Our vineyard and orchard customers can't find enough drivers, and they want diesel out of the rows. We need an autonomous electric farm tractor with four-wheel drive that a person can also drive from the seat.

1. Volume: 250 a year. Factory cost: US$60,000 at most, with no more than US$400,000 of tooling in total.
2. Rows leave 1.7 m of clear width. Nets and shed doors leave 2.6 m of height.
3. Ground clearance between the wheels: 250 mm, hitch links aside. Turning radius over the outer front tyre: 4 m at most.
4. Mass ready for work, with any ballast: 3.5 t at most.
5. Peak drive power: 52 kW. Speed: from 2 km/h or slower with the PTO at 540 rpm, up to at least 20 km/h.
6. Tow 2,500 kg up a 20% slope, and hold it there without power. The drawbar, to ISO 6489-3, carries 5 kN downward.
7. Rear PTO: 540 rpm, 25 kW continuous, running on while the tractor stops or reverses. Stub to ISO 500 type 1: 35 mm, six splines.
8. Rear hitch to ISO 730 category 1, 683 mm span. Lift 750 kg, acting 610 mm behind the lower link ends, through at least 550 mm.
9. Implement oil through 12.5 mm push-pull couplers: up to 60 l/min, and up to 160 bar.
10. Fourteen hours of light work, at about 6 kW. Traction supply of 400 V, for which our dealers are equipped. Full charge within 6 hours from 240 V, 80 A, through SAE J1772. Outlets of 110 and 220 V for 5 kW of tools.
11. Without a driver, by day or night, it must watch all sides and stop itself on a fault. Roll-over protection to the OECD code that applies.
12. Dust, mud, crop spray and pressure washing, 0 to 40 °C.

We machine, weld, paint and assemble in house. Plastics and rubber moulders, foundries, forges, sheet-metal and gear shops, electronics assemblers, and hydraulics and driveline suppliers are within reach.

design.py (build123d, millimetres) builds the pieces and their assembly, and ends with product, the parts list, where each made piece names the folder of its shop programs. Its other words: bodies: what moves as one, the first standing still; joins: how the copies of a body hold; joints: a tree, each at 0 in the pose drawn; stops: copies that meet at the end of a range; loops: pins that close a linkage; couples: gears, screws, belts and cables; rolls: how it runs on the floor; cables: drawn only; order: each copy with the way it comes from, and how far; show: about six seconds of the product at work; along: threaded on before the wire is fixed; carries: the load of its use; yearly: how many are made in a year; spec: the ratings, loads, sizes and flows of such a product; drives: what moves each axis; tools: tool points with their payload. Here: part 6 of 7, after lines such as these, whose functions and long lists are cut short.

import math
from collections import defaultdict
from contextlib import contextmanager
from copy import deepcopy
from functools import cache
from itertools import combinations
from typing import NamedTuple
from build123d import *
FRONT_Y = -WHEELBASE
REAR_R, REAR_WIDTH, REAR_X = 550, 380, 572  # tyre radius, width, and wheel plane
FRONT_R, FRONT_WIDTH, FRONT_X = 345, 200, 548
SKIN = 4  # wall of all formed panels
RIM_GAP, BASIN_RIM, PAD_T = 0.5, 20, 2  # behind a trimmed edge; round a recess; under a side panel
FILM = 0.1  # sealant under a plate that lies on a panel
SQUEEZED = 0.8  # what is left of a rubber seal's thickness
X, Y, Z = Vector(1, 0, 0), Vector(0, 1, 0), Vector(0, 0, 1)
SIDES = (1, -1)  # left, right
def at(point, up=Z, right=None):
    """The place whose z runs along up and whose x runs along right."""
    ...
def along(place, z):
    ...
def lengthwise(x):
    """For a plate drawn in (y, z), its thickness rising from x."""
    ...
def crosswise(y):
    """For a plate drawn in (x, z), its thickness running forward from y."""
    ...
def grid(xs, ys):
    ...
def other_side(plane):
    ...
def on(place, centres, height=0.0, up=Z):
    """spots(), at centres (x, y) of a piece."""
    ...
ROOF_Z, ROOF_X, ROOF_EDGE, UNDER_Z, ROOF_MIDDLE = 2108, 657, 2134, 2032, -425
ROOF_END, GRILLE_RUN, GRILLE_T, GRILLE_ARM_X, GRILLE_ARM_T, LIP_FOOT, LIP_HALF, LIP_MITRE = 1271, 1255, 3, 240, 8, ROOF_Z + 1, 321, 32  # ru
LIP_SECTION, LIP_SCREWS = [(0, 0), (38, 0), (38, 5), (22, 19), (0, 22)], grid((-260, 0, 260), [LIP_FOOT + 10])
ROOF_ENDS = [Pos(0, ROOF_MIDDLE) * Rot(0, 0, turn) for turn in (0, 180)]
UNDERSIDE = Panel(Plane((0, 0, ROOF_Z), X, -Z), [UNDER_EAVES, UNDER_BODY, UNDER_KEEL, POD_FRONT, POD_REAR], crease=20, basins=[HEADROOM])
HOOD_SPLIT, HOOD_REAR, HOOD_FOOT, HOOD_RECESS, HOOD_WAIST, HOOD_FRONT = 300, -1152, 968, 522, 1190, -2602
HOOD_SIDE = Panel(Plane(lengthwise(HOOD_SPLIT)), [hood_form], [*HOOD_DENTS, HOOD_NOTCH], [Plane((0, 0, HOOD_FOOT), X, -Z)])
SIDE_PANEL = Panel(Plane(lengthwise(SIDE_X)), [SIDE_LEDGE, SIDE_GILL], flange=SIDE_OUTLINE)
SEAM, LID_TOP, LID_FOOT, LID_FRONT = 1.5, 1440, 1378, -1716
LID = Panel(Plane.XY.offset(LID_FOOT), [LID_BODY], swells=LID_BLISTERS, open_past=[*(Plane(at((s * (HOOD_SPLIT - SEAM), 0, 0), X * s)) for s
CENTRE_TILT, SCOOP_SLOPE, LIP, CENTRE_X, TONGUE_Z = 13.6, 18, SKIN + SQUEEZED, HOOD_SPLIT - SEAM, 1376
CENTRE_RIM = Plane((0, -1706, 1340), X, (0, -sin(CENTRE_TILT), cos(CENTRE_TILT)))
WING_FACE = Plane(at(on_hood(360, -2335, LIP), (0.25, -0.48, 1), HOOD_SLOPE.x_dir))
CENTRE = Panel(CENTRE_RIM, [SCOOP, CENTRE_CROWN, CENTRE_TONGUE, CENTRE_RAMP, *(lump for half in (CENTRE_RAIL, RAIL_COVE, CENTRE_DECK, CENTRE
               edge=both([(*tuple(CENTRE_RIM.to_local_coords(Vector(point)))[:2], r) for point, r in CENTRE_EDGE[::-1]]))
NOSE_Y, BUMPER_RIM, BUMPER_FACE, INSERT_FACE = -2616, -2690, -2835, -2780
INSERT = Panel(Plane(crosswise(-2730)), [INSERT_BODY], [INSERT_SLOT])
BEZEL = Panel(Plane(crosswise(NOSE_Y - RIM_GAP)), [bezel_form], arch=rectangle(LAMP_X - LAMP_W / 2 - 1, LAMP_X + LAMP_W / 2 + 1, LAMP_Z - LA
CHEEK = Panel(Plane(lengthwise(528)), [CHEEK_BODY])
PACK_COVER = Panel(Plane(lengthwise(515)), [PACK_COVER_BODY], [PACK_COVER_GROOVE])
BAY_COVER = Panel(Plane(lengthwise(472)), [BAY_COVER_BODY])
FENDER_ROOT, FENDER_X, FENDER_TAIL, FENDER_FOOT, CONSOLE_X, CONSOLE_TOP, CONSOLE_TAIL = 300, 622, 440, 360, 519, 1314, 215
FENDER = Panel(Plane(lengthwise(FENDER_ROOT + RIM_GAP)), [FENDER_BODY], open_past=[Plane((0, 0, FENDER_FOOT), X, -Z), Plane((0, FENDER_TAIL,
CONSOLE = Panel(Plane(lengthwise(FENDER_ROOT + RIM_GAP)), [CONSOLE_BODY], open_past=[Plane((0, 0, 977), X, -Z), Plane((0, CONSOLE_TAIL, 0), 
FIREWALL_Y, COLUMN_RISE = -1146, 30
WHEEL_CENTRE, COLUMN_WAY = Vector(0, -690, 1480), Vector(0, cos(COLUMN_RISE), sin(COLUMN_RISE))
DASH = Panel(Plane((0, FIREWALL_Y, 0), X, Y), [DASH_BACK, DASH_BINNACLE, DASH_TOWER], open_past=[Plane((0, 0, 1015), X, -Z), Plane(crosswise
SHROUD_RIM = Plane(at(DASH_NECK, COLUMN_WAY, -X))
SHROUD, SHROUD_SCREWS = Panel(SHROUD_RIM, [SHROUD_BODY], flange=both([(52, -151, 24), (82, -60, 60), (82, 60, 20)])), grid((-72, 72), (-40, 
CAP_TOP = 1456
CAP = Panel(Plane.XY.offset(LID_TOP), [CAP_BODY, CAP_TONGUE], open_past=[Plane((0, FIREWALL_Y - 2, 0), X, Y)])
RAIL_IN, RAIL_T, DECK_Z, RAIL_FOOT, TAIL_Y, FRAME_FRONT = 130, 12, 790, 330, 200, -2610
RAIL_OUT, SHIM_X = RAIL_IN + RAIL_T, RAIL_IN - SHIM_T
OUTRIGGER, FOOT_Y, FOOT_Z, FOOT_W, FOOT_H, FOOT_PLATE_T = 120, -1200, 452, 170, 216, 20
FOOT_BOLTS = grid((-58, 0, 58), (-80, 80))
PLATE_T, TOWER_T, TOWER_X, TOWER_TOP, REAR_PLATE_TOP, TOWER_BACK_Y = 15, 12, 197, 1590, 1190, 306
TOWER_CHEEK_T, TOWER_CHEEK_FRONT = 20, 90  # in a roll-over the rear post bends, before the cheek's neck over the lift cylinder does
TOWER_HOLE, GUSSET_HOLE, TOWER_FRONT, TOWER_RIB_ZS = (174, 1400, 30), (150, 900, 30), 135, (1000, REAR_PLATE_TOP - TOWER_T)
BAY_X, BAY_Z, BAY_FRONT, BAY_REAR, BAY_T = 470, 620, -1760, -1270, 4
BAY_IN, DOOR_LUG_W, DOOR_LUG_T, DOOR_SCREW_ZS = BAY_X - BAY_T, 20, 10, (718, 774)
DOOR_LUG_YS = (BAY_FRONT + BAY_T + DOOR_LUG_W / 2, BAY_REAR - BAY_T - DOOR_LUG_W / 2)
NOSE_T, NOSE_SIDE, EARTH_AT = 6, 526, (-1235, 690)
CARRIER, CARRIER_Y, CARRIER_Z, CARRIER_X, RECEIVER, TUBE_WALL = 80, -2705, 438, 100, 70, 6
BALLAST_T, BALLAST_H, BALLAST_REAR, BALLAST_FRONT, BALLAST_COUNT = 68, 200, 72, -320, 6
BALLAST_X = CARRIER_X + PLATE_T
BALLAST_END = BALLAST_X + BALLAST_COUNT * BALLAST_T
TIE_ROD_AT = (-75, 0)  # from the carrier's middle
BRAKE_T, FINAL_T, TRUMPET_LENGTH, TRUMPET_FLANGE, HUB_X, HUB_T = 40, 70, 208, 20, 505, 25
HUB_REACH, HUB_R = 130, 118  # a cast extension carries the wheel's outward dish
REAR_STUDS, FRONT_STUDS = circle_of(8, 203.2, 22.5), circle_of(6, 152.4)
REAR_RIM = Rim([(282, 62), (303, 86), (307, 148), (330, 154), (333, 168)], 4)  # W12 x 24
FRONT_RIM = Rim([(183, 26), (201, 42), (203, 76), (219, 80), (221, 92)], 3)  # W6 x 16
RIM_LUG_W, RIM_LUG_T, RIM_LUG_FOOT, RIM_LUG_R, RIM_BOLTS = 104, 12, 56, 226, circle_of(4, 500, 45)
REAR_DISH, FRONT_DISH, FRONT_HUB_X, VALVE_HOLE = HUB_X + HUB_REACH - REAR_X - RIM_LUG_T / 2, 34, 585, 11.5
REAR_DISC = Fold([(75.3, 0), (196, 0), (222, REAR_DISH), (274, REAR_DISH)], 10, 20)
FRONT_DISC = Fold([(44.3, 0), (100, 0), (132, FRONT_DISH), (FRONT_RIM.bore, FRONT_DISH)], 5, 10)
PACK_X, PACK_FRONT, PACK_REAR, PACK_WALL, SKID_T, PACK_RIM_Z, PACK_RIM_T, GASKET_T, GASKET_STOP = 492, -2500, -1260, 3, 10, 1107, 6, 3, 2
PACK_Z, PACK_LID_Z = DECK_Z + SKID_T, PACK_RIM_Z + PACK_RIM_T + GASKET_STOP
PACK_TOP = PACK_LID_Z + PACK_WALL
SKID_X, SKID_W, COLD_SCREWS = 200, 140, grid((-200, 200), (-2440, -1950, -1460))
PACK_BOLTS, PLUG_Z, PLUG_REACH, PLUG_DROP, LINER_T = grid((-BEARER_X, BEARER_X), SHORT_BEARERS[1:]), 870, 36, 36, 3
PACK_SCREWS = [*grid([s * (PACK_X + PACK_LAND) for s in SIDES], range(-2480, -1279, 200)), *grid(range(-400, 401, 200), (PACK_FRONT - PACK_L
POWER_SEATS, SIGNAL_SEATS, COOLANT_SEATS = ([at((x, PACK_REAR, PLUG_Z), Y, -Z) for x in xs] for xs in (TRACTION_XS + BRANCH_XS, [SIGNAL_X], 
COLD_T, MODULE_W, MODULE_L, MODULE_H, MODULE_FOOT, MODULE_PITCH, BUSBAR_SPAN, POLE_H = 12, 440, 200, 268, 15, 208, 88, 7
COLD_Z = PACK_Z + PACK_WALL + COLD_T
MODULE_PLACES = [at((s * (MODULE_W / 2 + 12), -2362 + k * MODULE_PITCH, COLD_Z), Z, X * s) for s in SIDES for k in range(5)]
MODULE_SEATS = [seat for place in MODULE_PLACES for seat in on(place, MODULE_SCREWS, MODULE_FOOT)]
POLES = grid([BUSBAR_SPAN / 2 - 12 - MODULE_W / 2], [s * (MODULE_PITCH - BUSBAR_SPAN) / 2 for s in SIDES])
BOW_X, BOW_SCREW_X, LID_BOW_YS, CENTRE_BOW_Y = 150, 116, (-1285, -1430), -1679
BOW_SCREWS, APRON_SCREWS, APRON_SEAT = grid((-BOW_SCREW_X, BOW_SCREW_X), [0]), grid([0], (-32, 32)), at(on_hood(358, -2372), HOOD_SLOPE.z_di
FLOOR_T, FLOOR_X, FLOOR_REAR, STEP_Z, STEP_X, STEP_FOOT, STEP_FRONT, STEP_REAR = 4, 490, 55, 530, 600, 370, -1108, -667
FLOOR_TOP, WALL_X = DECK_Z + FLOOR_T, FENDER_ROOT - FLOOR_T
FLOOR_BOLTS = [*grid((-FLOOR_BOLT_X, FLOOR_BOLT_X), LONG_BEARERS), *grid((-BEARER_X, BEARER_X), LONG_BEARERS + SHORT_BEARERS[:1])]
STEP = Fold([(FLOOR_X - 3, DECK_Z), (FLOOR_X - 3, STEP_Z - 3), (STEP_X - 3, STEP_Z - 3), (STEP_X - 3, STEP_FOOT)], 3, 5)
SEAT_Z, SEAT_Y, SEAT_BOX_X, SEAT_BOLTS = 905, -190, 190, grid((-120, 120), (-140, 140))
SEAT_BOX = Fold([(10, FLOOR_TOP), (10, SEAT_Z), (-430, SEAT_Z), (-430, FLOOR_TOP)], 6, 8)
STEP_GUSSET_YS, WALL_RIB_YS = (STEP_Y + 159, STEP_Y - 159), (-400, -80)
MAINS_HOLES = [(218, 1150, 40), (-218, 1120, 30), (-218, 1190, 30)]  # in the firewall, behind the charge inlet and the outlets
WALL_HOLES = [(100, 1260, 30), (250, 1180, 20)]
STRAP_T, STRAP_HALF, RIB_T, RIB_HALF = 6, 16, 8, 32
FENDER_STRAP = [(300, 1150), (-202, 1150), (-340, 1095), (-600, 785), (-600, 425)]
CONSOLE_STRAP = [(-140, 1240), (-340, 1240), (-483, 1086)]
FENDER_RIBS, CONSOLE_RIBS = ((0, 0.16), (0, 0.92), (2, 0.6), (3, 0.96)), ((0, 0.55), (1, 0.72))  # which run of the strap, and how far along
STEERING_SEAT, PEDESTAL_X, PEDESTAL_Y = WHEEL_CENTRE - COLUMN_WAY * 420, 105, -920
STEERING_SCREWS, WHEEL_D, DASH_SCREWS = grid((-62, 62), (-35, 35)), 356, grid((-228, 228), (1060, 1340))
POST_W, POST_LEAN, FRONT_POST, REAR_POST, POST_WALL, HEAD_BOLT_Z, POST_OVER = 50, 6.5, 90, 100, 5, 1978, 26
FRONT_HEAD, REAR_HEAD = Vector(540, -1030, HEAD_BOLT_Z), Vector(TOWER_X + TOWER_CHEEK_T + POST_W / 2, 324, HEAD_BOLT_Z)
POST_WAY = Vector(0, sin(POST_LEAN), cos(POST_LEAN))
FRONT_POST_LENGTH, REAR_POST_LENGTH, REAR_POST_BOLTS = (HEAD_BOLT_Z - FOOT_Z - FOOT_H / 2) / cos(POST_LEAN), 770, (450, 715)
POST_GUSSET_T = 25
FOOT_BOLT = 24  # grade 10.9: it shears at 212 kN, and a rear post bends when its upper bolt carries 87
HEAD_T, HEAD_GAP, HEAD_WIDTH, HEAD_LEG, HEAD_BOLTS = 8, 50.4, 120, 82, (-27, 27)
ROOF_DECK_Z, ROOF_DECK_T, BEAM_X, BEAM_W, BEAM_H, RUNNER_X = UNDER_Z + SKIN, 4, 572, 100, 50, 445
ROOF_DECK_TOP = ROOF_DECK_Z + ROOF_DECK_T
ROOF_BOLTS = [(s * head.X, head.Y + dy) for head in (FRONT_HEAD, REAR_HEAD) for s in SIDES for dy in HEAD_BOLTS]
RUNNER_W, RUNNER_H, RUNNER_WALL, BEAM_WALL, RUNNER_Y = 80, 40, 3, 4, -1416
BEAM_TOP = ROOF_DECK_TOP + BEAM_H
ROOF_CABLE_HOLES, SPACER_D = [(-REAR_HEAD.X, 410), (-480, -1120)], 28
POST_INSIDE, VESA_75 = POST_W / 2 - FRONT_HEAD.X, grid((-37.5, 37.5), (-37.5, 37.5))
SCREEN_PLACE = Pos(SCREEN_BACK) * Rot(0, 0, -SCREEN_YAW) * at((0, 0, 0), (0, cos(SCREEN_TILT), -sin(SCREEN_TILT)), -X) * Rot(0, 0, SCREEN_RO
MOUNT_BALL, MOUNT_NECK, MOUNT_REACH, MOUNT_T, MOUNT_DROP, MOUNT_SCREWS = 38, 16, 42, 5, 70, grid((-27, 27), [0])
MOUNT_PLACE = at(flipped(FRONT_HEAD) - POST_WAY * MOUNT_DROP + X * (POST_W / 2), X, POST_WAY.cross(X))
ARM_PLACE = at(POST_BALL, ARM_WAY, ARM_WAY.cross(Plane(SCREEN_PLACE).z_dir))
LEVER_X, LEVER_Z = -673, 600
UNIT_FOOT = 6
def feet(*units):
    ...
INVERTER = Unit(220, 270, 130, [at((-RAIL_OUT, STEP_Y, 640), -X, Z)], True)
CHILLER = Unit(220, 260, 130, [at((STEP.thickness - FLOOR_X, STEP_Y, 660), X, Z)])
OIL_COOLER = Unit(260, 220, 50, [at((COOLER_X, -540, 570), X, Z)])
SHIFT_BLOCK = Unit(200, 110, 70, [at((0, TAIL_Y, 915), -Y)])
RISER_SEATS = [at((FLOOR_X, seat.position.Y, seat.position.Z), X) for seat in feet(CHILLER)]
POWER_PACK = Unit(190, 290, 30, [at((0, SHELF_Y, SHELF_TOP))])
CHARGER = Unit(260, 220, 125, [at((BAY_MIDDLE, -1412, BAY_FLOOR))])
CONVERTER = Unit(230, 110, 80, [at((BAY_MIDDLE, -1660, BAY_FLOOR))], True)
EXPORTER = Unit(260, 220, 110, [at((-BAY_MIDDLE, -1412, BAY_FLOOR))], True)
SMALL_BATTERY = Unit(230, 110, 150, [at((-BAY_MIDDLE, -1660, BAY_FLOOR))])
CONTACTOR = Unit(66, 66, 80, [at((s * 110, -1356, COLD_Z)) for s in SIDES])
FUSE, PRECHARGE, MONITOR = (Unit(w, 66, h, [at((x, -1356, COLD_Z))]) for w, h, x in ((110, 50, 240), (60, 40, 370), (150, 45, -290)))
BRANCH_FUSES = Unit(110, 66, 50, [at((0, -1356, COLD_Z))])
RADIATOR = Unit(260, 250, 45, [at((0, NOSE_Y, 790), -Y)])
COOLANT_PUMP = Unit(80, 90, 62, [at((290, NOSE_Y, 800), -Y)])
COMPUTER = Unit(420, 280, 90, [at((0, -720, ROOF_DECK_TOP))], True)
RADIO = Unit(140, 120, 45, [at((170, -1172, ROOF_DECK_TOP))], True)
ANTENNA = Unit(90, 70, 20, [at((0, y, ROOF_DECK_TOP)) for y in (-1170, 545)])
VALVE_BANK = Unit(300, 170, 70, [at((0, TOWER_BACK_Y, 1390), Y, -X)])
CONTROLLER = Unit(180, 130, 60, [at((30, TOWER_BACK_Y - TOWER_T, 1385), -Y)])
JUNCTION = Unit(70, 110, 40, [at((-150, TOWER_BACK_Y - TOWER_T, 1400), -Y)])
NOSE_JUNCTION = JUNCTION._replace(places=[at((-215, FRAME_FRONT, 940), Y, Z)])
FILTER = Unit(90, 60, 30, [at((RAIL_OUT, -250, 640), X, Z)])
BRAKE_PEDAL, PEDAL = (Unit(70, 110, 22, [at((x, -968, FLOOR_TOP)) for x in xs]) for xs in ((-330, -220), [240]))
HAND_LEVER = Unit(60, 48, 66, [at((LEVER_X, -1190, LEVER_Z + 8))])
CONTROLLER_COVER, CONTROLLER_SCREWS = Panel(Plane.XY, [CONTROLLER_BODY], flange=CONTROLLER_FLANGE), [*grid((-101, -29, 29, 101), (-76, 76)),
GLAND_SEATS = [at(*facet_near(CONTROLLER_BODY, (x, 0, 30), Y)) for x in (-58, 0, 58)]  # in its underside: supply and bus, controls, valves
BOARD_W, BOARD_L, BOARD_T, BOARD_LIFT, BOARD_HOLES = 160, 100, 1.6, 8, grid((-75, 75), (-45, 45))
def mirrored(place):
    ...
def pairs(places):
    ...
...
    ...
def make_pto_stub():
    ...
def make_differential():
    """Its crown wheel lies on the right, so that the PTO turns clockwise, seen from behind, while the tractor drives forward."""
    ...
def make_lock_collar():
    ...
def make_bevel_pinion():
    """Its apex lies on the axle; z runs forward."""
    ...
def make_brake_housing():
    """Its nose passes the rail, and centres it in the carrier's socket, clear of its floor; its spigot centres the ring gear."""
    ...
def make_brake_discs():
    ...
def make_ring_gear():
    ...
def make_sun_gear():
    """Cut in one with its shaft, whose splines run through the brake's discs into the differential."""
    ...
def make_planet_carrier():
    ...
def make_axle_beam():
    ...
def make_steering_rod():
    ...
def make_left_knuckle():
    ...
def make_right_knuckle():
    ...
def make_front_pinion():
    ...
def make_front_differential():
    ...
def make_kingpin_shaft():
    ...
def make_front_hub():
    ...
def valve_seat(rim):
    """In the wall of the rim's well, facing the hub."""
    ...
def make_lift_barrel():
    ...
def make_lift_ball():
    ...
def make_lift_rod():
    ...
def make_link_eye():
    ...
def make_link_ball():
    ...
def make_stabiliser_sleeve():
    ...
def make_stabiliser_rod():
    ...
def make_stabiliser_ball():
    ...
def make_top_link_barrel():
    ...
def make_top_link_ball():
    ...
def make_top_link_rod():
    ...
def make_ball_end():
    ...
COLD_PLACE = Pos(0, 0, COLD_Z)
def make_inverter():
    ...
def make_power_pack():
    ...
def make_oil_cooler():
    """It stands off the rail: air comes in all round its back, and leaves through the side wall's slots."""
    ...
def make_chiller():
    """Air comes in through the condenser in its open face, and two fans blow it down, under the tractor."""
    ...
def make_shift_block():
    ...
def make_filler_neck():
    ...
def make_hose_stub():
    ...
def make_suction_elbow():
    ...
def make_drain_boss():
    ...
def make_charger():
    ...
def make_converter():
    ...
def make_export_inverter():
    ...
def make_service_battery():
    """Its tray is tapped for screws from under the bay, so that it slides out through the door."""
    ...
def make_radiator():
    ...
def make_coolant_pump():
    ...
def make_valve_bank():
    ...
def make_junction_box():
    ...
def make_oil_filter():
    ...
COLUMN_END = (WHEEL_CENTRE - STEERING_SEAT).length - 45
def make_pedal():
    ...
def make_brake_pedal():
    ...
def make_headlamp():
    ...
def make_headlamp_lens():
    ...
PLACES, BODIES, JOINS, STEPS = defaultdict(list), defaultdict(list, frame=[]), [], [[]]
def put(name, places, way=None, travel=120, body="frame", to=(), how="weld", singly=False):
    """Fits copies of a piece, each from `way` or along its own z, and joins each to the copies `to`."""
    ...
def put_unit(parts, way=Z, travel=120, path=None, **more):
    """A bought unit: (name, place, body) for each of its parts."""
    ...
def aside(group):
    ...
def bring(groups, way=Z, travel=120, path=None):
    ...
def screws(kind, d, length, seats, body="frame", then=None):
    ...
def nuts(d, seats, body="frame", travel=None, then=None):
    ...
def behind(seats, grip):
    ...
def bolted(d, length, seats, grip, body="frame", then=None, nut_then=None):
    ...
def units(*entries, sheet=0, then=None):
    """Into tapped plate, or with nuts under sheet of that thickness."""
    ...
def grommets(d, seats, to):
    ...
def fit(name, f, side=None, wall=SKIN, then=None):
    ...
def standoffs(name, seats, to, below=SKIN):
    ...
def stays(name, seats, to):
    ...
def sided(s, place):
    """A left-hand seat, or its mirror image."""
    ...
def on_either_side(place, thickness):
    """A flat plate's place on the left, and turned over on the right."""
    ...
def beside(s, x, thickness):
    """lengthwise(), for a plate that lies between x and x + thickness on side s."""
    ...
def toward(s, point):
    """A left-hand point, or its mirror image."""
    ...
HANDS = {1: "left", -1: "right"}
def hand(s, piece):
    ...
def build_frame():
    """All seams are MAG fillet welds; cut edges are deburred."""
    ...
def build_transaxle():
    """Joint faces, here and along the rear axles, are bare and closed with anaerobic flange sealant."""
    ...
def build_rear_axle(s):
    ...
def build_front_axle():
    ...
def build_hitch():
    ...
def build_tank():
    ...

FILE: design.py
def build_controller():
    """Its screws are set with thread sealant, as their holes run through the tower plate."""
    place = CONTROLLER.places[0]
    put("Board spacer", on(place, BOARD_HOLES), travel=30)
    put("Controller board", along(place, BOARD_LIFT), travel=40)
    screws("Cap screw", 3, 16, on(place, BOARD_HOLES, BOARD_LIFT + BOARD_T))
    put("Controller gasket", place, travel=40)
    put("Gasket stop", on(place, CONTROLLER_SCREWS), travel=10)
    place = along(place, GASKET_STOP)
    with aside("controller cover"):
        put("Controller cover", place)
        put("Gland", [place * seat for seat in GLAND_SEATS], travel=20)
        put("Gland nut", behind([place * seat for seat in GLAND_SEATS], SKIN), travel=12)
    bring(["controller cover"], -Y, 80)
    screws("Cap screw", 6, 16, on(place, CONTROLLER_SCREWS, SKIN))


def build_services():
    units(("Inverter", INVERTER), ("Power pack", POWER_PACK), ("Radiator", RADIATOR), ("Coolant pump", COOLANT_PUMP), ("Valve bank", VALVE_BANK), ("Junction box", JUNCTION))
    units(("Junction box", NOSE_JUNCTION), ("Oil filter", FILTER), ("Oil cooler", OIL_COOLER))
    units(("Shift block", SHIFT_BLOCK), then=lambda seat: [Y * -200])
    units(("Charger", CHARGER), ("Converter", CONVERTER), ("Export inverter", EXPORTER), sheet=BAY_T)
    put("Service battery", SMALL_BATTERY.places, -X, 330)
    screws("Hex bolt", 6, 10, behind(feet(SMALL_BATTERY), UNIT_FOOT + BAY_T))
    screws("Cap screw", 6, 12, pairs(along_x(RAIL_OUT, [EARTH_AT])))  # they hold the earth straps, on bare metal
    grommets(TOWER_HOLE[2], on(crosswise(TOWER_BACK_Y), [TOWER_HOLE], TOWER_T), ["Tower plate-1"])
    for s in SIDES:
        grommets(GUSSET_HOLE[2], [at((s * RAIL_OUT, *GUSSET_HOLE[:2]), X * s)], [f"Tower gusset-{1 + (s < 0)}"])
    build_tank()
    build_controller()
    for s, lamp in zip(SIDES, LAMP_PLACES):
        put_unit([("Headlamp", lamp, "frame"), ("Headlamp lens", lamp, "frame")], -Y)
        screws("Button screw", 6, 16, on(lamp, LAMP_SCREWS, -NOSE_T, -Z))
        panel(hand(s, "bezel"), BEZEL, s, travel=150)
        panel_screws(BEZEL_SEATS, 12, s)


def panel(name, shape, s=1, way=None, travel=120, **join):
    return put(name, (shape.rim if s > 0 else other_side(shape.rim)).location, way, travel, **join)


def panel_screws(seats, length=16, s=1):
    screws("Button screw", 6, length, [sided(s, seat) for seat in seats])


def sealed_screws(seats, s):
    put("Sealing washer", [sided(s, seat) for seat in seats], travel=20)
    panel_screws([along(seat, SQUEEZED * WASHER_T) for seat in seats], s=s)


def subframe(name, s, wall, line, ribs, face_x):
    runs = [(Vector(s * FENDER_ROOT, *line[k]), Vector(s * FENDER_ROOT, *line[k + 1]), share) for k, share in ribs]
    ribs = put(f"{name} rib", [at(a + (b - a) * share, b - a, X * s) for a, b, share in runs], X * s, 30, to=wall)
    put(f"{name} strap", beside(s, face_x - SKIN - STRAP_T, STRAP_T), X * s, 30, to=ribs)


def build_platform():
    with aside("platform"):
        floor = put("Floor", Pos(0, 0, DECK_Z))
        put("Seat box", lengthwise(0), Z, to=floor)
        pedestal = put("Pedestal", lengthwise(0), Z, to=floor)
        firewall = put("Firewall", crosswise(FIREWALL_Y), -Y, to=floor)
        standoffs("Middle standoff", DASH_SEATS, firewall)
        for s in SIDES:
            put("Pedestal cheek", beside(s, PEDESTAL_X - FLOOR_T, FLOOR_T), X * s, 60, to=floor + pedestal + firewall)
            wall = put("Side wall", beside(s, WALL_X, FLOOR_T), X * s, to=floor)
            subframe("Fender", s, wall, FENDER_STRAP, FENDER_RIBS, FENDER_X)
            subframe("Console", s, wall, CONSOLE_STRAP, CONSOLE_RIBS, CONSOLE_X)
            put("Wall rib", [at((0, y + 3 * s, 0), -Y * s, X * s) for y in WALL_RIB_YS], X * -s, 30, to=floor + wall)
            bracket, seat = ("Handle bracket", HANDLE_SEAT) if s > 0 else ("Joystick bracket", JOYSTICK_SEAT)
            put(bracket, along(seat, -SKIN - HANDLE_BRACKET_T), X * s, to=wall)
            tread = put("Step", at((0, STEP_REAR if s > 0 else STEP_FRONT, 0), -Y * s, X * s), -Z, to=floor)
            put("Step end", [at((0, y + (s > 0) * STEP.thickness, 0), -Y * s, X * s) for y in (STEP_FRONT, STEP_REAR - STEP.thickness)], -Z, 200, to=tread)
            put("Step gusset", [at((0, y + s * FLOOR_T / 2, 0), -Y * s, X * s) for y in STEP_GUSSET_YS], -Z, 300, to=floor + tread)
        put("Chiller", CHILLER.places, -Z, 300)
        screws("Button screw", 6, 20, [mirrored(seat) for seat in RISER_SEATS])
        nuts(6, feet(CHILLER))
        units(("Brake pedal", BRAKE_PEDAL), ("Pedal", PEDAL), sheet=FLOOR_T)
        for x, z, d in MAINS_HOLES:
            grommets(d, [at((x, FIREWALL_Y, z), Y)], firewall)
    bring(["platform"], Z, 900)
    panel_screws(RISER_SEATS)
    screws("Hex bolt", 12, 30, on(Pos(0, 0, FLOOR_TOP), FLOOR_BOLTS), then=lambda seat: [Y * 15, Z * 900])
    for s, (y, z, d) in grid(SIDES, WALL_HOLES):
        grommets(d, [at((s * WALL_X, y, z), X * -s)], [f"Side wall-{1 + (s < 0)}"])
    put_unit([("Steering column", STEERING_PLACE, "frame"), ("Steering shaft", STEERING_PLACE, "steering wheel")], COLUMN_WAY)
    screws("Cap screw", 8, 20, on(STEERING_PLACE, STEERING_SCREWS, 10))
    with aside("dash"):
        panel("Dash", DASH)
        fit("Charge inlet", CHARGE_INLET)
        fit("Outlet", OUTLET)
    bring(["dash"], COLUMN_WAY, 450)
    screws("Button screw", 6, 16, DASH_SEATS, then=lambda seat: [Y * 80, Z * 600])
    panel("Column shroud", SHROUD, travel=250)
    put("Tapping screw", on(SHROUD_RIM.location, SHROUD_SCREWS, SKIN), travel=20)
    put("Steering wheel", along(STEERING_PLACE, COLUMN_END), body="steering wheel")
    screws("Cap screw", 8, 20, [along(STEERING_PLACE, COLUMN_END + 30)], "steering wheel")
    put("Seat", SEAT_PLACE, Z, 400)
    bolted(10, 25, on(SEAT_PLACE, SEAT_BOLTS, 6), 6 + SEAT_BOX.thickness, nut_then=lambda seat: [X * math.copysign(95, seat.origin.X), Y * (-720 - seat.origin.Y), X * math.copysign(500, seat.origin.X)])
    for s in SIDES:
        for piece, shape, seats, fittings in (("fender", FENDER, FENDER_SEATS, [("Tail lamp", TAIL_LAMP)]), ("console", CONSOLE, CONSOLE_SEATS, [("Side strip", MARKER_STRIP), *(CONTROLS.items() if s < 0 else ())])):
            with aside(hand(s, piece)):
                panel(hand(s, piece), shape, s)
                for name, f in fittings:
                    fit(name, f, s)
            bring([hand(s, piece)], X * s, 350)
            panel_screws(seats, s=s)
    put("Spacer ring", on(HANDLE_SEAT, HANDLE_SCREWS, -SKIN), travel=20)
    put("Console handle", HANDLE_SEAT)
    screws("Cap screw", 8, 25, on(HANDLE_SEAT, HANDLE_SCREWS, HANDLE_FOOT))
    put("Spacer ring", on(JOYSTICK_SEAT, JOYSTICK_SCREWS, -SKIN), travel=20)
    put("Joystick", JOYSTICK_SEAT)
    screws("Cap screw", 6, 30, on(JOYSTICK_SEAT, JOYSTICK_SCREWS, JOYSTICK.depth), then=lambda seat: [Y * math.copysign(60, seat.origin.Y - JOYSTICK_SEAT.position.Y), Z * 300])


def build_battery():
    with aside("pack lid"):
        lid = put("Pack lid", Pos(0, 0, PACK_LID_Z))
        put("Lid bow", [crosswise(y) for y in LID_BOW_YS], Z, 30, to=lid)
        put("Centre bow", crosswise(CENTRE_BOW_Y), Z, 30, to=lid)
        stays("Hood stay", pairs([APRON_SEAT]), lid)
        put("Lid liner", Pos(0, 0, PACK_LID_Z - LINER_T), -Z, to=lid, how="glue")
    with aside("battery"):
        tub = put("Pack tub", lengthwise(0))
        walls = [put("Pack side", beside(s, PACK_X - PACK_WALL, PACK_WALL), X * s, to=tub) for s in SIDES]
        put("Pack rim", Pos(0, 0, PACK_RIM_Z), to=sum(walls, tub))
        put("Pack skid", [Pos(SKID_X, 0, DECK_Z), Pos(-SKID_X, 0, PACK_Z) * Rot(0, 180, 0)], -Z, to=tub)
        put("Pack strap", [Pos(0, 0, DECK_Z), Pos(0, 0, PACK_Z) * Rot(0, 180, 0)], -Z, to=tub)
        put("Pack spine", Pos(0, 0, DECK_Z), -Z, to=tub)
        for s, wall in zip(SIDES, walls):
            standoffs("Short standoff", [sided(s, seat) for seat in SIDE_SEATS], wall, 2 * SKIN + PAD_T)
            standoffs("Middle standoff", [sided(s, seat) for seat in PACK_COVER_SEATS], wall)
        for name, seats in (("Power", POWER_SEATS), ("Signal", SIGNAL_SEATS), ("Coolant", COOLANT_SEATS)):
            for seat in seats:
                put_unit([(f"{name} socket", seat, "frame"), (f"{name} plug", seat, "frame")], Y, 20)
            put("Gland nut", behind(seats, PACK_WALL), travel=12)
        for name, f in (("Pack vent", PACK_VENT), ("Service plug", SERVICE_PLUG)):
            fit(name, f, wall=PACK_WALL, then=lambda seat: [Y * 40, Z * 200])
        put("Cold plate", COLD_PLACE, travel=330)
        screws("Cap screw", 6, 16, on(COLD_PLACE, COLD_SCREWS, -6.5))  # set with thread sealant
        put("Battery module", MODULE_PLACES, travel=330)
        screws("Cap screw", 8, 40, MODULE_SEATS)  # grade 8.8, set with thread sealant
        units(("Contactor", CONTACTOR), ("Main fuse", FUSE), ("Branch fuses", BRANCH_FUSES), ("Precharge unit", PRECHARGE), ("Battery monitor", MONITOR))
        top, (pole_x, pole_y), first = COLD_Z + MODULE_H + POLE_H, POLES[0], MODULE_PLACES[0].position
        bars = [at((s * (first.X + pole_x), first.Y + (k + 0.5) * MODULE_PITCH, top), Z, Y) for s in SIDES for k in range(4)]
        put("Busbar", bars)
        screws("Cap screw", 8, 16, [seat for bar in bars for seat in on(bar, [(s * BUSBAR_SPAN / 2, 0) for s in SIDES], 3)])
        put("Pack gasket", Pos(0, 0, PACK_RIM_Z + PACK_RIM_T))
        put("Gasket stop", on(Pos(0, 0, PACK_RIM_Z + PACK_RIM_T), PACK_SCREWS), travel=10)
        bring(["pack lid"])
        screws("Cap screw", 6, 12, on(Pos(0, 0, PACK_TOP), PACK_SCREWS))
    bring(["battery"], Z, 700)
    screws("Cap screw", 12, 35, on(Pos(0, 0, PACK_Z), PACK_BOLTS))


def build_hood():
    for s in SIDES:
        with aside(hand(s, "side panel")):
            panel(hand(s, "side panel"), SIDE_PANEL, s)
            fit("Side strip", SIDE_STRIP, s)
        panel(hand(s, "hood side"), HOOD_SIDE, s, travel=300)
        put("Side pad", beside(s, HOOD_RECESS, PAD_T), X * s)
        bring([hand(s, "side panel")], X * s)
        panel_screws(SIDE_SEATS, 20, s)
        panel(hand(s, "pack cover"), PACK_COVER, s)
        sealed_screws(PACK_COVER_SEATS, s)
        with aside(hand(s, "bay door")):
            standoffs("Short standoff", [sided(s, seat) for seat in BAY_COVER_SEATS], put("Bay door", beside(s, BAY_IN, BAY_T)))
        bring([hand(s, "bay door")], X * s)
        panel_screws(along_x(BAY_X, grid(DOOR_LUG_YS, DOOR_SCREW_ZS)), 12, s)
        for piece, shape, seats in (("bay cover", BAY_COVER, BAY_COVER_SEATS), ("cheek", CHEEK, CHEEK_SEATS)):
            panel(hand(s, piece), shape, s)
            panel_screws(seats, s=s)
    with aside("hood centre"):
        panel("Hood centre", CENTRE)
        for s, place in zip(SIDES, on_either_side(along(WING_PLATE_SEAT, FILM), TRIM_T)):
            put("Wing plate", place, toward(s, WING_FACE.z_dir), 30)
        put("Tapping screw", pairs(on(WING_PLATE_SEAT, WING_PLATE_SCREWS, FILM + TRIM_T)), travel=20)
    put("Sealing washer", pairs(APRON_SEATS), travel=20)
    bring(["hood centre"], CENTRE_RIM.z_dir, 200)
    panel_screws(TONGUE_SEATS + pairs([along(seat, LIP) for seat in APRON_SEATS]))
    panel("Hood lid", LID)
    panel_screws(LID_SEATS)
    put("Cap spacer", [along(seat, LID_TOP - CAP_TOP) for seat in CAP_SEATS], travel=20)
    panel("Dash cap", CAP)
    panel_screws(CAP_SEATS, 30)
    with aside("nose insert"):
        panel("Nose insert", INSERT)
        fit("Nose light", NOSE_LIGHT)
        fit("Nose sensor", NOSE_SENSOR)
    bring(["nose insert"], -Y)
    panel_screws(INSERT_SEATS)
    panel("Bumper", BUMPER, travel=200)
    put("Bumper plate", crosswise(BUMPER_FACE))
    panel_screws([along(seat, TRIM_T) for seat in BUMPER_SEATS] + BUMPER_STAY_SEATS)


POST_HEADS = [Vector(s * head.X, head.Y, head.Z) for head in (FRONT_HEAD, REAR_HEAD) for s in SIDES]


def post_sleeves(tube, head, runs, name="Post sleeve"):
    put(name, [at(down_post(head, by) - X * (POST_W / 2), X) for by in runs], travel=60, to=tube)


def build_rear_posts():
    for s, head in zip(SIDES, POST_HEADS[2:]):
        with aside(hand(s, "rear post")):
            tube = put("Rear post", at(head, POST_WAY))
            post_sleeves(tube, head, [0])
            post_sleeves(tube, head, REAR_POST_BOLTS, "Foot sleeve")
        bring([hand(s, "rear post")], Z, 200)
        bolted(FOOT_BOLT, 110, [at(down_post(head, by) + X * (s * POST_W / 2), X * s) for by in REAR_POST_BOLTS], POST_W + TOWER_CHEEK_T)  # grade 10.9, with nuts of class 10


def build_front_posts():
    for s, front in zip(SIDES, POST_HEADS):
        out = X * s
        foot = at((-s * POST_INSIDE, FOOT_Y, FOOT_Z), out)
        with aside(hand(s, "post")):
            block = put("Post foot", foot)
            tube = put(hand(s, "post"), at(front, POST_WAY), Z, to=block)
            post_sleeves(tube, front, [0])
            put("Post gusset", beside(s, FRONT_HEAD.X - POST_GUSSET_T / 2, POST_GUSSET_T), -Y, to=block + tube)
            if s < 0:
                put("Grab handle", at(down_post(front, 1055) + out * (POST_W / 2), POST_WAY, out), out, to=tube)
                put("Lever bracket", Pos(0, 0, LEVER_Z), out, to=tube)
        bring([hand(s, "post")], out)
        screws("Hex bolt", 14, 70, on(foot, FOOT_BOLTS, POST_W))
    units(("Hand lever", HAND_LEVER))
    with aside("screen"):
        put_unit([("Mount base", MOUNT_PLACE, "frame"), ("Mount arm", ARM_PLACE, "screen arm"), ("Mount head", SCREEN_PLACE * at((0, 0, 0), -Z), "screen")])
        put("Screen", SCREEN_PLACE, body="screen")
        screws("Cap screw", 4, 12, on(SCREEN_PLACE, VESA_75, -MOUNT_T, -Z), "screen")
    bring(["screen"], X)
    screws("Cap screw", 5, 10, on(MOUNT_PLACE, MOUNT_SCREWS, MOUNT_T))

def build_roof():
    with aside("underside"):
        panel("Roof underside", UNDERSIDE)
        for name, f in ROOF_FITTINGS.items():
            fit(name, f)
        put("Depth camera", DEPTH_CAMERA.places, travel=30)
        put("Pod window", [along(place, FILM) for place in POD_PLACES], travel=40)
        screws("Button screw", 5, 12, [along(seat, FILM + WINDOW_T) for seat in CAMERA_SEATS])
        put("Tapping screw", [seat for place in POD_PLACES for seat in on(place, POD_SCREWS, FILM + WINDOW_T)], travel=20)
    with aside("roof"):
        deck = put("Roof deck", Pos(0, 0, ROOF_DECK_Z))
        beams = [put(name, at((-BEAM_X, head.Y, ROOF_DECK_TOP + BEAM_H / 2), X), Z, to=deck)[0] for name, head in (("Front roof beam", FRONT_HEAD), ("Rear roof beam", REAR_HEAD))]
        for k, beam in enumerate(beams):
            put("Beam sleeve", on(Pos(0, 0, ROOF_DECK_TOP), ROOF_BOLTS[4 * k:4 * k + 4]), travel=60, to=[beam])
        for s in SIDES:
            runner = put("Roof runner", at((s * RUNNER_X, ROOF_MIDDLE, BEAM_TOP + RUNNER_H / 2), Y, X * s), Z, to=beams)
            standoffs("Corner standoff", [sided(s, seat) for seat, _ in CORNER_SEATS], runner)
            for k, (seat, _) in enumerate(EAVE_SEATS):
                standoffs("Eave standoff", [sided(s, seat)], [beams[k // 2]])
        for end in ROOF_ENDS:
            face = end * crosswise(-GRILLE_RUN)
            arms = put("Grille arm", [end * beside(s, GRILLE_ARM_X, GRILLE_ARM_T) for s in SIDES], Z, 30, to=deck)
            put("Roof grille", along(face, -GRILLE_T), travel=30, to=arms)
            put("Roof lip", end * at((0, -GRILLE_RUN, LIP_FOOT), -X, -Y), Plane(face).z_dir, 30)
            screws("Button screw", 5, 12, on(face, LIP_SCREWS, -GRILLE_T, -Z))
        units(("Computer", COMPUTER), ("Radio", RADIO), ("Antenna", ANTENNA), sheet=ROOF_DECK_T)
        bring(["underside"], -Z)
        screws("Button screw", 4, 8, UNDERSIDE_SEATS)
        grommets(30, on(Pos(0, 0, ROOF_DECK_TOP), ROOF_CABLE_HOLES), deck)
        put("Spacer ring", on(Pos(0, 0, UNDER_Z), ROOF_BOLTS), -Z)
        put("Post head", [crosswise(head.Y) * Pos(head.X, UNDER_Z) for head in POST_HEADS], -Z)
        bolted(12, 85, on(Pos(0, 0, UNDER_Z - HEAD_T), ROOF_BOLTS, up=-Z), BEAM_TOP - UNDER_Z + HEAD_T)
        panel("Roof", ROOF, travel=260)
        panel_screws(ROOF_SEATS)
    bring(["roof"], Z, 200)
    across = HEAD_GAP + 2 * HEAD_T
    bolted(16, 90, [at(head + X * math.copysign(across / 2, head.X), X * head.X) for head in POST_HEADS], across)


def build_wheel(end, s):
    out, body, rear = X * s, f"{end} {HANDS[s]} wheel", end == "rear"
    rim, web, centre = (REAR_RIM, REAR_DISC, Vector(s * REAR_X, 0, REAR_R)) if rear else (FRONT_RIM, FRONT_DISC, Vector(s * FRONT_X, FRONT_Y, FRONT_R))
    middle, face = at(centre, out), web.thickness + (HUB_X + HUB_REACH - REAR_X if rear else FRONT_HUB_X - FRONT_X)
    if rear:
        put("Hub extension", at((s * HUB_X, 0, REAR_R), out), out, 30, body)
    with aside(body):
        band = put(f"{end.capitalize()} rim", middle, body=body)
        put(f"{end.capitalize()} disc", middle * at((0, 0, face), -Z), out, 200, body, to=() if rear else band)
        if rear:
            bolted(16, 45, on(middle, RIM_BOLTS, RIM_LUG_T / 2 + web.thickness), RIM_LUG_T + web.thickness, body)  # grade 10.9
        put("Tyre valve", middle * valve_seat(rim), travel=20, body=body, to=band, how="press")
        put(f"{end.capitalize()} tyre", at(centre, X, Z), out, 420, body)  # its beads are levered over the flange, by way of the well
    bring([body], out, 420)
    screws("Hex bolt", *((16, 160) if rear else (14, 22)), on(middle, REAR_STUDS if rear else FRONT_STUDS, face), body)


def build_ballast():
    for s in SIDES:
        put("Ballast weight", [at((s * (BALLAST_X + (k + 0.5) * BALLAST_T), CARRIER_Y, CARRIER_Z), X, Y) for k in range(BALLAST_COUNT)], X * s, 450, singly=True)
    centre = Vector(0, CARRIER_Y + TIE_ROD_AT[0], CARRIER_Z)
    put("Ballast rod", at(centre + X * (BALLAST_ROD / 2), X), travel=BALLAST_ROD)
    ends = [at(centre + X * (s * BALLAST_END), X * s) for s in SIDES]
    put("Large washer", ends, travel=40)
    nuts(16, [along(end, 3) for end in ends])


build_frame()
build_transaxle()
for side in SIDES:
    build_rear_axle(side)
build_front_axle()
build_hitch()
build_rear_posts()
build_services()
build_platform()
build_battery()
build_hood()
build_front_posts()
build_roof()
for end, side in grid(("rear", "front"), SIDES):
    build_wheel(end, side)
build_ballast()

if __name__ == "__main__":
    assembly = Compound(children=[
        *[place * make_rail() for place in PLACES["Rail"]],  # Rail
        *[place * make_bulkhead() for place in PLACES["Bulkhead"]],  # Bulkhead
        *[place * make_shelf() for place in PLACES["Shelf"]],  # Shelf
        *[place * make_drawbar_plate() for place in PLACES["Drawbar plate"]],  # Drawbar plate
        *[place * make_front_plate() for place in PLACES["Front plate"]],  # Front plate
        *[place * make_nose_plate() for place in PLACES["Nose plate"]],  # Nose plate
        *[place * make_rear_plate() for place in PLACES["Rear plate"]],  # Rear plate
        *[place * make_ballast_bracket() for place in PLACES["Ballast bracket"]],  # Ballast bracket
        *[place * make_carrier_tube() for place in PLACES["Carrier tube"]],  # Carrier tube
        *[place * make_receiver_saddle() for place in PLACES["Receiver saddle"]],  # Receiver saddle
        *[place * make_receiver() for place in PLACES["Receiver"]],  # Receiver
        *[place * make_receiver_ear() for place in PLACES["Receiver ear"]],  # Receiver ear
        *[place * make_tow_plate() for place in PLACES["Tow plate"]],  # Tow plate
        *[place * make_bumper_bow() for place in PLACES["Bumper bow"]],  # Bumper bow
        *[place * make_insert_stay() for place in PLACES["Insert stay"]],  # Insert stay
        *[place * make_upper_bumper_stay() for place in PLACES["Upper bumper stay"]],  # Upper bumper stay
        *[place * make_lower_bumper_stay() for place in PLACES["Lower bumper stay"]],  # Lower bumper stay
        *[place * make_bezel_lug() for place in PLACES["Bezel lug"]],  # Bezel lug
        *[place * make_middle_standoff() for place in PLACES["Middle standoff"]],  # Middle standoff
        *[place * make_top_link_rest() for place in PLACES["Top link rest"]],  # Top link rest
        *[place * make_pto_shield() for place in PLACES["Pto shield"]],  # Pto shield
        *[place * make_lug() for place in PLACES["Lug"]],  # Lug
        *[place * make_tower_cheek() for place in PLACES["Tower cheek"]],  # Tower cheek
        *[place * make_tower_plate() for place in PLACES["Tower plate"]],  # Tower plate
        *[place * make_long_bearer() for place in PLACES["Long bearer"]],  # Long bearer
        *[place * make_short_bearer() for place in PLACES["Short bearer"]],  # Short bearer
        *[place * make_outrigger() for place in PLACES["Outrigger"]],  # Outrigger
        *[place * make_foot_plate() for place in PLACES["Foot plate"]],  # Foot plate
        *[place * make_side_bay() for place in PLACES["Side bay"]],  # Side bay
        *[place * make_bay_end() for place in PLACES["Bay end"]],  # Bay end
        *[place * make_door_lug() for place in PLACES["Door lug"]],  # Door lug
        *[place * make_cheek_bracket() for place in PLACES["Cheek bracket"]],  # Cheek bracket
        *[place * make_short_standoff() for place in PLACES["Short standoff"]],  # Short standoff
        *[place * make_hitch_bracket() for place in PLACES["Hitch bracket"]],  # Hitch bracket
        *[place * make_hitch_gusset() for place in PLACES["Hitch gusset"]],  # Hitch gusset
        *[place * make_tower_gusset() for place in PLACES["Tower gusset"]],  # Tower gusset
        *[place * make_tower_rib() for place in PLACES["Tower rib"]],  # Tower rib
        *[place * make_drawbar() for place in PLACES["Drawbar"]],  # Drawbar
        *[place * make_hex_bolt(16, 40) for place in PLACES["Hex bolt M16x40"]],  # Hex bolt M16x40
        *[place * make_pto_cartridge() for place in PLACES["Pto cartridge"]],  # Pto cartridge
        *[place * make_inner_ring(207) for place in PLACES["Inner ring 207"]],  # Inner ring 207
        *[place * make_outer_ring(207) for place in PLACES["Outer ring 207"]],  # Outer ring 207
        *[place * make_pto_spacer() for place in PLACES["Pto spacer"]],  # Pto spacer
        *[place * make_seal(42, 72, 10) for place in PLACES["Seal 42x72x10"]],  # Seal 42x72x10
        *[place * make_pto_stub() for place in PLACES["Pto stub"]],  # Pto stub
        *[place * make_pto_shaft() for place in PLACES["Pto shaft"]],  # Pto shaft
        *[place * make_inner_ring(205) for place in PLACES["Inner ring 205"]],  # Inner ring 205
        *[place * make_outer_ring(205) for place in PLACES["Outer ring 205"]],  # Outer ring 205
        *[place * make_input_shaft() for place in PLACES["Input shaft"]],  # Input shaft
        *[place * make_second_pinion() for place in PLACES["Second pinion"]],  # Second pinion
        *[place * make_third_pinion() for place in PLACES["Third pinion"]],  # Third pinion
        *[place * make_inner_ring(208) for place in PLACES["Inner ring 208"]],  # Inner ring 208
        *[place * make_outer_ring(208) for place in PLACES["Outer ring 208"]],  # Outer ring 208
        *[place * make_output_shaft() for place in PLACES["Output shaft"]],  # Output shaft
        *[place * make_inner_ring(209) for place in PLACES["Inner ring 209"]],  # Inner ring 209
        *[place * make_outer_ring(209) for place in PLACES["Outer ring 209"]],  # Outer ring 209
        *[place * make_pinion_shim() for place in PLACES["Pinion shim"]],  # Pinion shim
        *[place * make_bevel_pinion() for place in PLACES["Bevel pinion"]],  # Bevel pinion
        *[place * make_gear_sleeve() for place in PLACES["Gear sleeve"]],  # Gear sleeve
        *[place * make_needle_cage() for place in PLACES["Needle cage"]],  # Needle cage
        *[place * make_first_gear() for place in PLACES["First gear"]],  # First gear
        *[place * make_speed_clutch_drum() for place in PLACES["Speed clutch drum"]],  # Speed clutch drum
        *[place * make_speed_clutch_hub() for place in PLACES["Speed clutch hub"]],  # Speed clutch hub
        *[place * make_speed_clutch_collar() for place in PLACES["Speed clutch collar"]],  # Speed clutch collar
        *[place * make_second_gear() for place in PLACES["Second gear"]],  # Second gear
        *[place * make_third_gear() for place in PLACES["Third gear"]],  # Third gear
        *[place * make_drop_pinion() for place in PLACES["Drop pinion"]],  # Drop pinion
        *[place * make_drop_shaft() for place in PLACES["Drop shaft"]],  # Drop shaft
        *[place * make_inner_ring(206) for place in PLACES["Inner ring 206"]],  # Inner ring 206
        *[place * make_outer_ring(206) for place in PLACES["Outer ring 206"]],  # Outer ring 206
        *[place * make_drop_gear() for place in PLACES["Drop gear"]],  # Drop gear
        *[place * make_motor_shaft() for place in PLACES["Motor shaft"]],  # Motor shaft
        *[place * make_range_clutch_drum() for place in PLACES["Range clutch drum"]],  # Range clutch drum
        *[place * make_range_clutch_hub() for place in PLACES["Range clutch hub"]],  # Range clutch hub
        *[place * make_range_clutch_collar() for place in PLACES["Range clutch collar"]],  # Range clutch collar
        *[place * make_countershaft() for place in PLACES["Countershaft"]],  # Countershaft
        *[place * make_low_gear() for place in PLACES["Low gear"]],  # Low gear
        *[place * make_thrust_ring() for place in PLACES["Thrust ring"]],  # Thrust ring
        *[place * make_front_shaft() for place in PLACES["Front shaft"]],  # Front shaft
        *[place * make_idler_gear() for place in PLACES["Idler gear"]],  # Idler gear
        *[place * make_idler_cage() for place in PLACES["Idler cage"]],  # Idler cage
        *[place * make_idler_bracket() for place in PLACES["Idler bracket"]],  # Idler bracket
        *[place * make_idler_pin() for place in PLACES["Idler pin"]],  # Idler pin
        *[place * make_gearbox_cover() for place in PLACES["Gearbox cover"]],  # Gearbox cover
        *[place * make_cap_screw(10, 30) for place in PLACES["Cap screw M10x30"]],  # Cap screw M10x30
        *[place * make_gearbox_frame() for place in PLACES["Gearbox frame"]],  # Gearbox frame
        *[place * make_dowel() for place in PLACES["Dowel"]],  # Dowel
        *[place * make_middle_plate() for place in PLACES["Middle plate"]],  # Middle plate
        *[place * make_range_frame() for place in PLACES["Range frame"]],  # Range frame
        *[place * make_centre_housing() for place in PLACES["Centre housing"]],  # Centre housing
        *[place * make_cap_screw(8, 25) for place in PLACES["Cap screw M8x25"]],  # Cap screw M8x25
        *[place * make_pto_gear() for place in PLACES["Pto gear"]],  # Pto gear
        *[place * make_end_washer() for place in PLACES["End washer"]],  # End washer
        *[place * make_cap_screw(10, 20) for place in PLACES["Cap screw M10x20"]],  # Cap screw M10x20
        *[place * make_bearing_cap() for place in PLACES["Bearing cap"]],  # Bearing cap
        *[place * make_cap_screw(6, 20) for place in PLACES["Cap screw M6x20"]],  # Cap screw M6x20
        *[place * make_inner_ring(6006) for place in PLACES["Inner ring 6006"]],  # Inner ring 6006
        *[place * make_outer_ring(6006) for place in PLACES["Outer ring 6006"]],  # Outer ring 6006
        *[place * make_differential() for place in PLACES["Differential"]],  # Differential
        *[place * make_lock_collar() for place in PLACES["Lock collar"]],  # Lock collar
        *[place * make_inner_ring(32010) for place in PLACES["Inner ring 32010"]],  # Inner ring 32010
        *[place * make_outer_ring(32010) for place in PLACES["Outer ring 32010"]],  # Outer ring 32010
        *[place * make_carrier_shim() for place in PLACES["Carrier shim"]],  # Carrier shim
        *[place * make_differential_carrier() for place in PLACES["Differential carrier"]],  # Differential carrier
        *[place * make_cap_screw(8, 20) for place in PLACES["Cap screw M8x20"]],  # Cap screw M8x20
        *[place * make_speed_sensor() for place in PLACES["Speed sensor"]],  # Speed sensor
        *[place * make_pto_clutch_drum() for place in PLACES["Pto clutch drum"]],  # Pto clutch drum
        *[place * make_pto_clutch_hub() for place in PLACES["Pto clutch hub"]],  # Pto clutch hub
        *[place * make_pto_clutch_collar() for place in PLACES["Pto clutch collar"]],  # Pto clutch collar
        *[place * make_cap_screw(10, 45) for place in PLACES["Cap screw M10x45"]],  # Cap screw M10x45
        *[place * make_centre_plate() for place in PLACES["Centre plate"]],  # Centre plate
        *[place * make_pto_quill() for place in PLACES["Pto quill"]],  # Pto quill
        *[place * make_return_gear() for place in PLACES["Return gear"]],  # Return gear
        *[place * make_pilot_cage() for place in PLACES["Pilot cage"]],  # Pilot cage
        *[place * make_front_clutch_drum() for place in PLACES["Front clutch drum"]],  # Front clutch drum
        *[place * make_front_clutch_hub() for place in PLACES["Front clutch hub"]],  # Front clutch hub
        *[place * make_front_clutch_collar() for place in PLACES["Front clutch collar"]],  # Front clutch collar
        *[place * make_gearbox_stud() for place in PLACES["Gearbox stud"]],  # Gearbox stud
        *[place * make_nut(10) for place in PLACES["Nut M10"]],  # Nut M10
        *[place * make_oil_plug() for place in PLACES["Oil plug"]],  # Oil plug
        *[place * make_breather() for place in PLACES["Breather"]],  # Breather
        *[place * make_seal(30, 47, 7) for place in PLACES["Seal 30x47x7"]],  # Seal 30x47x7
        *[place * make_feed_pipe(189) for place in PLACES["Feed pipe 189"]],  # Feed pipe 189
        *[place * make_feed_pipe(84) for place in PLACES["Feed pipe 84"]],  # Feed pipe 84
        *[place * make_feed_pipe(214) for place in PLACES["Feed pipe 214"]],  # Feed pipe 214
        *[place * make_feed_pipe(109) for place in PLACES["Feed pipe 109"]],  # Feed pipe 109
        *[place * make_feed_pipe(334) for place in PLACES["Feed pipe 334"]],  # Feed pipe 334
        *[place * make_feed_pipe(40) for place in PLACES["Feed pipe 40"]],  # Feed pipe 40
        *[place * make_motor_stator() for place in PLACES["Motor stator"]],  # Motor stator
        *[place * make_motor_rotor() for place in PLACES["Motor rotor"]],  # Motor rotor
        *[place * make_cap_screw(10, 25) for place in PLACES["Cap screw M10x25"]],  # Cap screw M10x25
        *[place * make_axle_shim() for place in PLACES["Axle shim"]],  # Axle shim
        *[place * make_bolt_shim() for place in PLACES["Bolt shim"]],  # Bolt shim
        *[place * make_hex_bolt(12, 35) for place in PLACES["Hex bolt M12x35"]],  # Hex bolt M12x35
        *[place * make_trumpet() for place in PLACES["Trumpet"]],  # Trumpet
        *[place * make_inner_ring(212) for place in PLACES["Inner ring 212"]],  # Inner ring 212
        *[place * make_outer_ring(212) for place in PLACES["Outer ring 212"]],  # Outer ring 212
        *[place * make_axle_spacer() for place in PLACES["Axle spacer"]],  # Axle spacer
        *[place * make_seal(70, 110, 13) for place in PLACES["Seal 70x110x13"]],  # Seal 70x110x13
        *[place * make_axle_shaft() for place in PLACES["Axle shaft"]],  # Axle shaft
        *[place * make_lock_nut() for place in PLACES["Lock nut"]],  # Lock nut
        *[place * make_brake_housing() for place in PLACES["Brake housing"]],  # Brake housing
        *[place * make_brake_discs() for place in PLACES["Brake discs"]],  # Brake discs
        *[place * make_axle_seal() for place in PLACES["Axle seal"]],  # Axle seal
        *[place * make_ring_gear() for place in PLACES["Ring gear"]],  # Ring gear
        *[place * make_sun_gear() for place in PLACES["Sun gear"]],  # Sun gear
        *[place * make_planet_carrier() for place in PLACES["Planet carrier"]],  # Planet carrier
        *[place * make_cap_screw(12, 160) for place in PLACES["Cap screw M12x160"]],  # Cap screw M12x160
        *[place * make_propeller_tube() for place in PLACES["Propeller tube"]],  # Propeller tube
        *[place * make_universal_joint() for place in PLACES["Universal joint"]],  # Universal joint
        *[place * make_axle_hanger() for place in PLACES["Axle hanger"]],  # Axle hanger
        *[place * make_pivot_bush() for place in PLACES["Pivot bush"]],  # Pivot bush
        *[place * make_grease_nipple() for place in PLACES["Grease nipple"]],  # Grease nipple
        *[place * make_tie_rod() for place in PLACES["Tie rod"]],  # Tie rod
        *[place * make_steering_bush() for place in PLACES["Steering bush"]],  # Steering bush
        *[place * make_axle_beam() for place in PLACES["Axle beam"]],  # Axle beam
        *[place * make_steering_rod() for place in PLACES["Steering rod"]],  # Steering rod
        *[place * make_front_pinion() for place in PLACES["Front pinion"]],  # Front pinion
        *[place * make_front_differential() for place in PLACES["Front differential"]],  # Front differential
        *[place * make_left_knuckle() for place in PLACES["Left knuckle"]],  # Left knuckle
        *[place * make_kingpin_shaft() for place in PLACES["Kingpin shaft"]],  # Kingpin shaft
        *[place * make_front_hub() for place in PLACES["Front hub"]],  # Front hub
        *[place * make_right_knuckle() for place in PLACES["Right knuckle"]],  # Right knuckle
        *[place * make_steering_pin() for place in PLACES["Steering pin"]],  # Steering pin
        *[place * make_nut(16) for place in PLACES["Nut M16"]],  # Nut M16
        *[place * make_set_screw(8, 12) for place in PLACES["Set screw M8x12"]],  # Set screw M8x12
        *[place * make_lower_link() for place in PLACES["Lower link"]],  # Lower link
        *[place * make_ball_end() for place in PLACES["Ball end"]],  # Ball end
        *[place * make_stabiliser_lug() for place in PLACES["Stabiliser lug"]],  # Stabiliser lug
        *[place * make_link_eye() for place in PLACES["Link eye"]],  # Link eye
        *[place * make_link_ball() for place in PLACES["Link ball"]],  # Link ball
        *[place * make_stabiliser_sleeve() for place in PLACES["Stabiliser sleeve"]],  # Stabiliser sleeve
        *[place * make_stabiliser_rod() for place in PLACES["Stabiliser rod"]],  # Stabiliser rod
        *[place * make_stabiliser_ball() for place in PLACES["Stabiliser ball"]],  # Stabiliser ball
        *[place * make_clevis_pin() for place in PLACES["Clevis pin"]],  # Clevis pin
        *[place * make_nut(20) for place in PLACES["Nut M20"]],  # Nut M20
        *[place * make_pivot_pin() for place in PLACES["Pivot pin"]],  # Pivot pin
        *[place * make_lift_barrel() for place in PLACES["Lift barrel"]],  # Lift barrel
        *[place * make_lift_rod() for place in PLACES["Lift rod"]],  # Lift rod
        *[place * make_lift_ball() for place in PLACES["Lift ball"]],  # Lift ball
        *[place * make_hitch_pin() for place in PLACES["Hitch pin"]],  # Hitch pin
        *[place * make_top_link_barrel() for place in PLACES["Top link barrel"]],  # Top link barrel
        *[place * make_top_link_rod() for place in PLACES["Top link rod"]],  # Top link rod
        *[place * make_top_link_ball() for place in PLACES["Top link ball"]],  # Top link ball
        *[place * make_rear_post() for place in PLACES["Rear post"]],  # Rear post
        *[place * make_post_sleeve() for place in PLACES["Post sleeve"]],  # Post sleeve
        *[place * make_foot_sleeve() for place in PLACES["Foot sleeve"]],  # Foot sleeve
        *[place * make_hex_bolt(24, 110) for place in PLACES["Hex bolt M24x110"]],  # Hex bolt M24x110
        *[place * make_nut(24) for place in PLACES["Nut M24"]],  # Nut M24
        *[place * make_inverter() for place in PLACES["Inverter"]],  # Inverter
        *[place * make_cap_screw(6, 16) for place in PLACES["Cap screw M6x16"]],  # Cap screw M6x16
        *[place * make_power_pack() for place in PLACES["Power pack"]],  # Power pack
        *[place * make_radiator() for place in PLACES["Radiator"]],  # Radiator
        *[place * make_coolant_pump() for place in PLACES["Coolant pump"]],  # Coolant pump
        *[place * make_valve_bank() for place in PLACES["Valve bank"]],  # Valve bank
        *[place * make_junction_box() for place in PLACES["Junction box"]],  # Junction box
        *[place * make_oil_filter() for place in PLACES["Oil filter"]],  # Oil filter
        *[place * make_oil_cooler() for place in PLACES["Oil cooler"]],  # Oil cooler
        *[place * make_shift_block() for place in PLACES["Shift block"]],  # Shift block
        *[place * make_charger() for place in PLACES["Charger"]],  # Charger
        *[place * make_nut(6) for place in PLACES["Nut M6"]],  # Nut M6
        *[place * make_converter() for place in PLACES["Converter"]],  # Converter
        *[place * make_export_inverter() for place in PLACES["Export inverter"]],  # Export inverter
        *[place * make_service_battery() for place in PLACES["Service battery"]],  # Service battery
        *[place * make_hex_bolt(6, 10) for place in PLACES["Hex bolt M6x10"]],  # Hex bolt M6x10
        *[place * make_cap_screw(6, 12) for place in PLACES["Cap screw M6x12"]],  # Cap screw M6x12
        *[place * make_grommet(30) for place in PLACES["Grommet 30"]],  # Grommet 30
        *[place * make_tank_back() for place in PLACES["Tank back"]],  # Tank back
        *[place * make_tank_wrap() for place in PLACES["Tank wrap"]],  # Tank wrap
        *[place * make_tank_end() for place in PLACES["Tank end"]],  # Tank end
        *[place * make_tank_side() for place in PLACES["Tank side"]],  # Tank side
        *[place * make_tank_top() for place in PLACES["Tank top"]],  # Tank top
        *[place * make_filler_neck() for place in PLACES["Filler neck"]],  # Filler neck
        *[place * make_hose_stub() for place in PLACES["Hose stub"]],  # Hose stub
        *[place * make_drain_boss() for place in PLACES["Drain boss"]],  # Drain boss
        *[place * make_suction_elbow() for place in PLACES["Suction elbow"]],  # Suction elbow
        *[place * make_hex_bolt(10, 16) for place in PLACES["Hex bolt M10x16"]],  # Hex bolt M10x16
        *[place * make_board_spacer() for place in PLACES["Board spacer"]],  # Board spacer
        *[place * make_controller_board() for place in PLACES["Controller board"]],  # Controller board
        *[place * make_cap_screw(3, 16) for place in PLACES["Cap screw M3x16"]],  # Cap screw M3x16
        *[place * make_controller_gasket() for place in PLACES["Controller gasket"]],  # Controller gasket
        *[place * make_gasket_stop() for place in PLACES["Gasket stop"]],  # Gasket stop
        *[place * make_controller_cover() for place in PLACES["Controller cover"]],  # Controller cover
        *[place * make_gland() for place in PLACES["Gland"]],  # Gland
        *[place * make_gland_nut() for place in PLACES["Gland nut"]],  # Gland nut
        *[place * make_headlamp() for place in PLACES["Headlamp"]],  # Headlamp
        *[place * make_headlamp_lens() for place in PLACES["Headlamp lens"]],  # Headlamp lens
        *[place * make_button_screw(6, 16) for place in PLACES["Button screw M6x16"]],  # Button screw M6x16
        *[place * make_left_bezel() for place in PLACES["Left bezel"]],  # Left bezel
        *[place * make_button_screw(6, 12) for place in PLACES["Button screw M6x12"]],  # Button screw M6x12
        *[place * make_right_bezel() for place in PLACES["Right bezel"]],  # Right bezel
        *[place * make_floor() for place in PLACES["Floor"]],  # Floor
        *[place * make_seat_box() for place in PLACES["Seat box"]],  # Seat box
        *[place * make_pedestal() for place in PLACES["Pedestal"]],  # Pedestal
        *[place * make_firewall() for place in PLACES["Firewall"]],  # Firewall
        *[place * make_pedestal_cheek() for place in PLACES["Pedestal cheek"]],  # Pedestal cheek
        *[place * make_side_wall() for place in PLACES["Side wall"]],  # Side wall
        *[place * make_fender_rib() for place in PLACES["Fender rib"]],  # Fender rib
        *[place * make_fender_strap() for place in PLACES["Fender strap"]],  # Fender strap
        *[place * make_console_rib() for place in PLACES["Console rib"]],  # Console rib
        *[place * make_console_strap() for place in PLACES["Console strap"]],  # Console strap
        *[place * make_wall_rib() for place in PLACES["Wall rib"]],  # Wall rib

        *[place * make_handle_bracket() for place in PLACES["Handle bracket"]],  # Handle bracket
        *[place * make_step() for place in PLACES["Step"]],  # Step
        *[place * make_step_end() for place in PLACES["Step end"]],  # Step end
        *[place * make_step_gusset() for place in PLACES["Step gusset"]],  # Step gusset
        *[place * make_joystick_bracket() for place in PLACES["Joystick bracket"]],  # Joystick bracket
        *[place * make_chiller() for place in PLACES["Chiller"]],  # Chiller
        *[place * make_button_screw(6, 20) for place in PLACES["Button screw M6x20"]],  # Button screw M6x20
        *[place * make_brake_pedal() for place in PLACES["Brake pedal"]],  # Brake pedal
        *[place * make_pedal() for place in PLACES["Pedal"]],  # Pedal
        *[place * make_grommet(40) for place in PLACES["Grommet 40"]],  # Grommet 40
        *[place * make_hex_bolt(12, 30) for place in PLACES["Hex bolt M12x30"]],  # Hex bolt M12x30
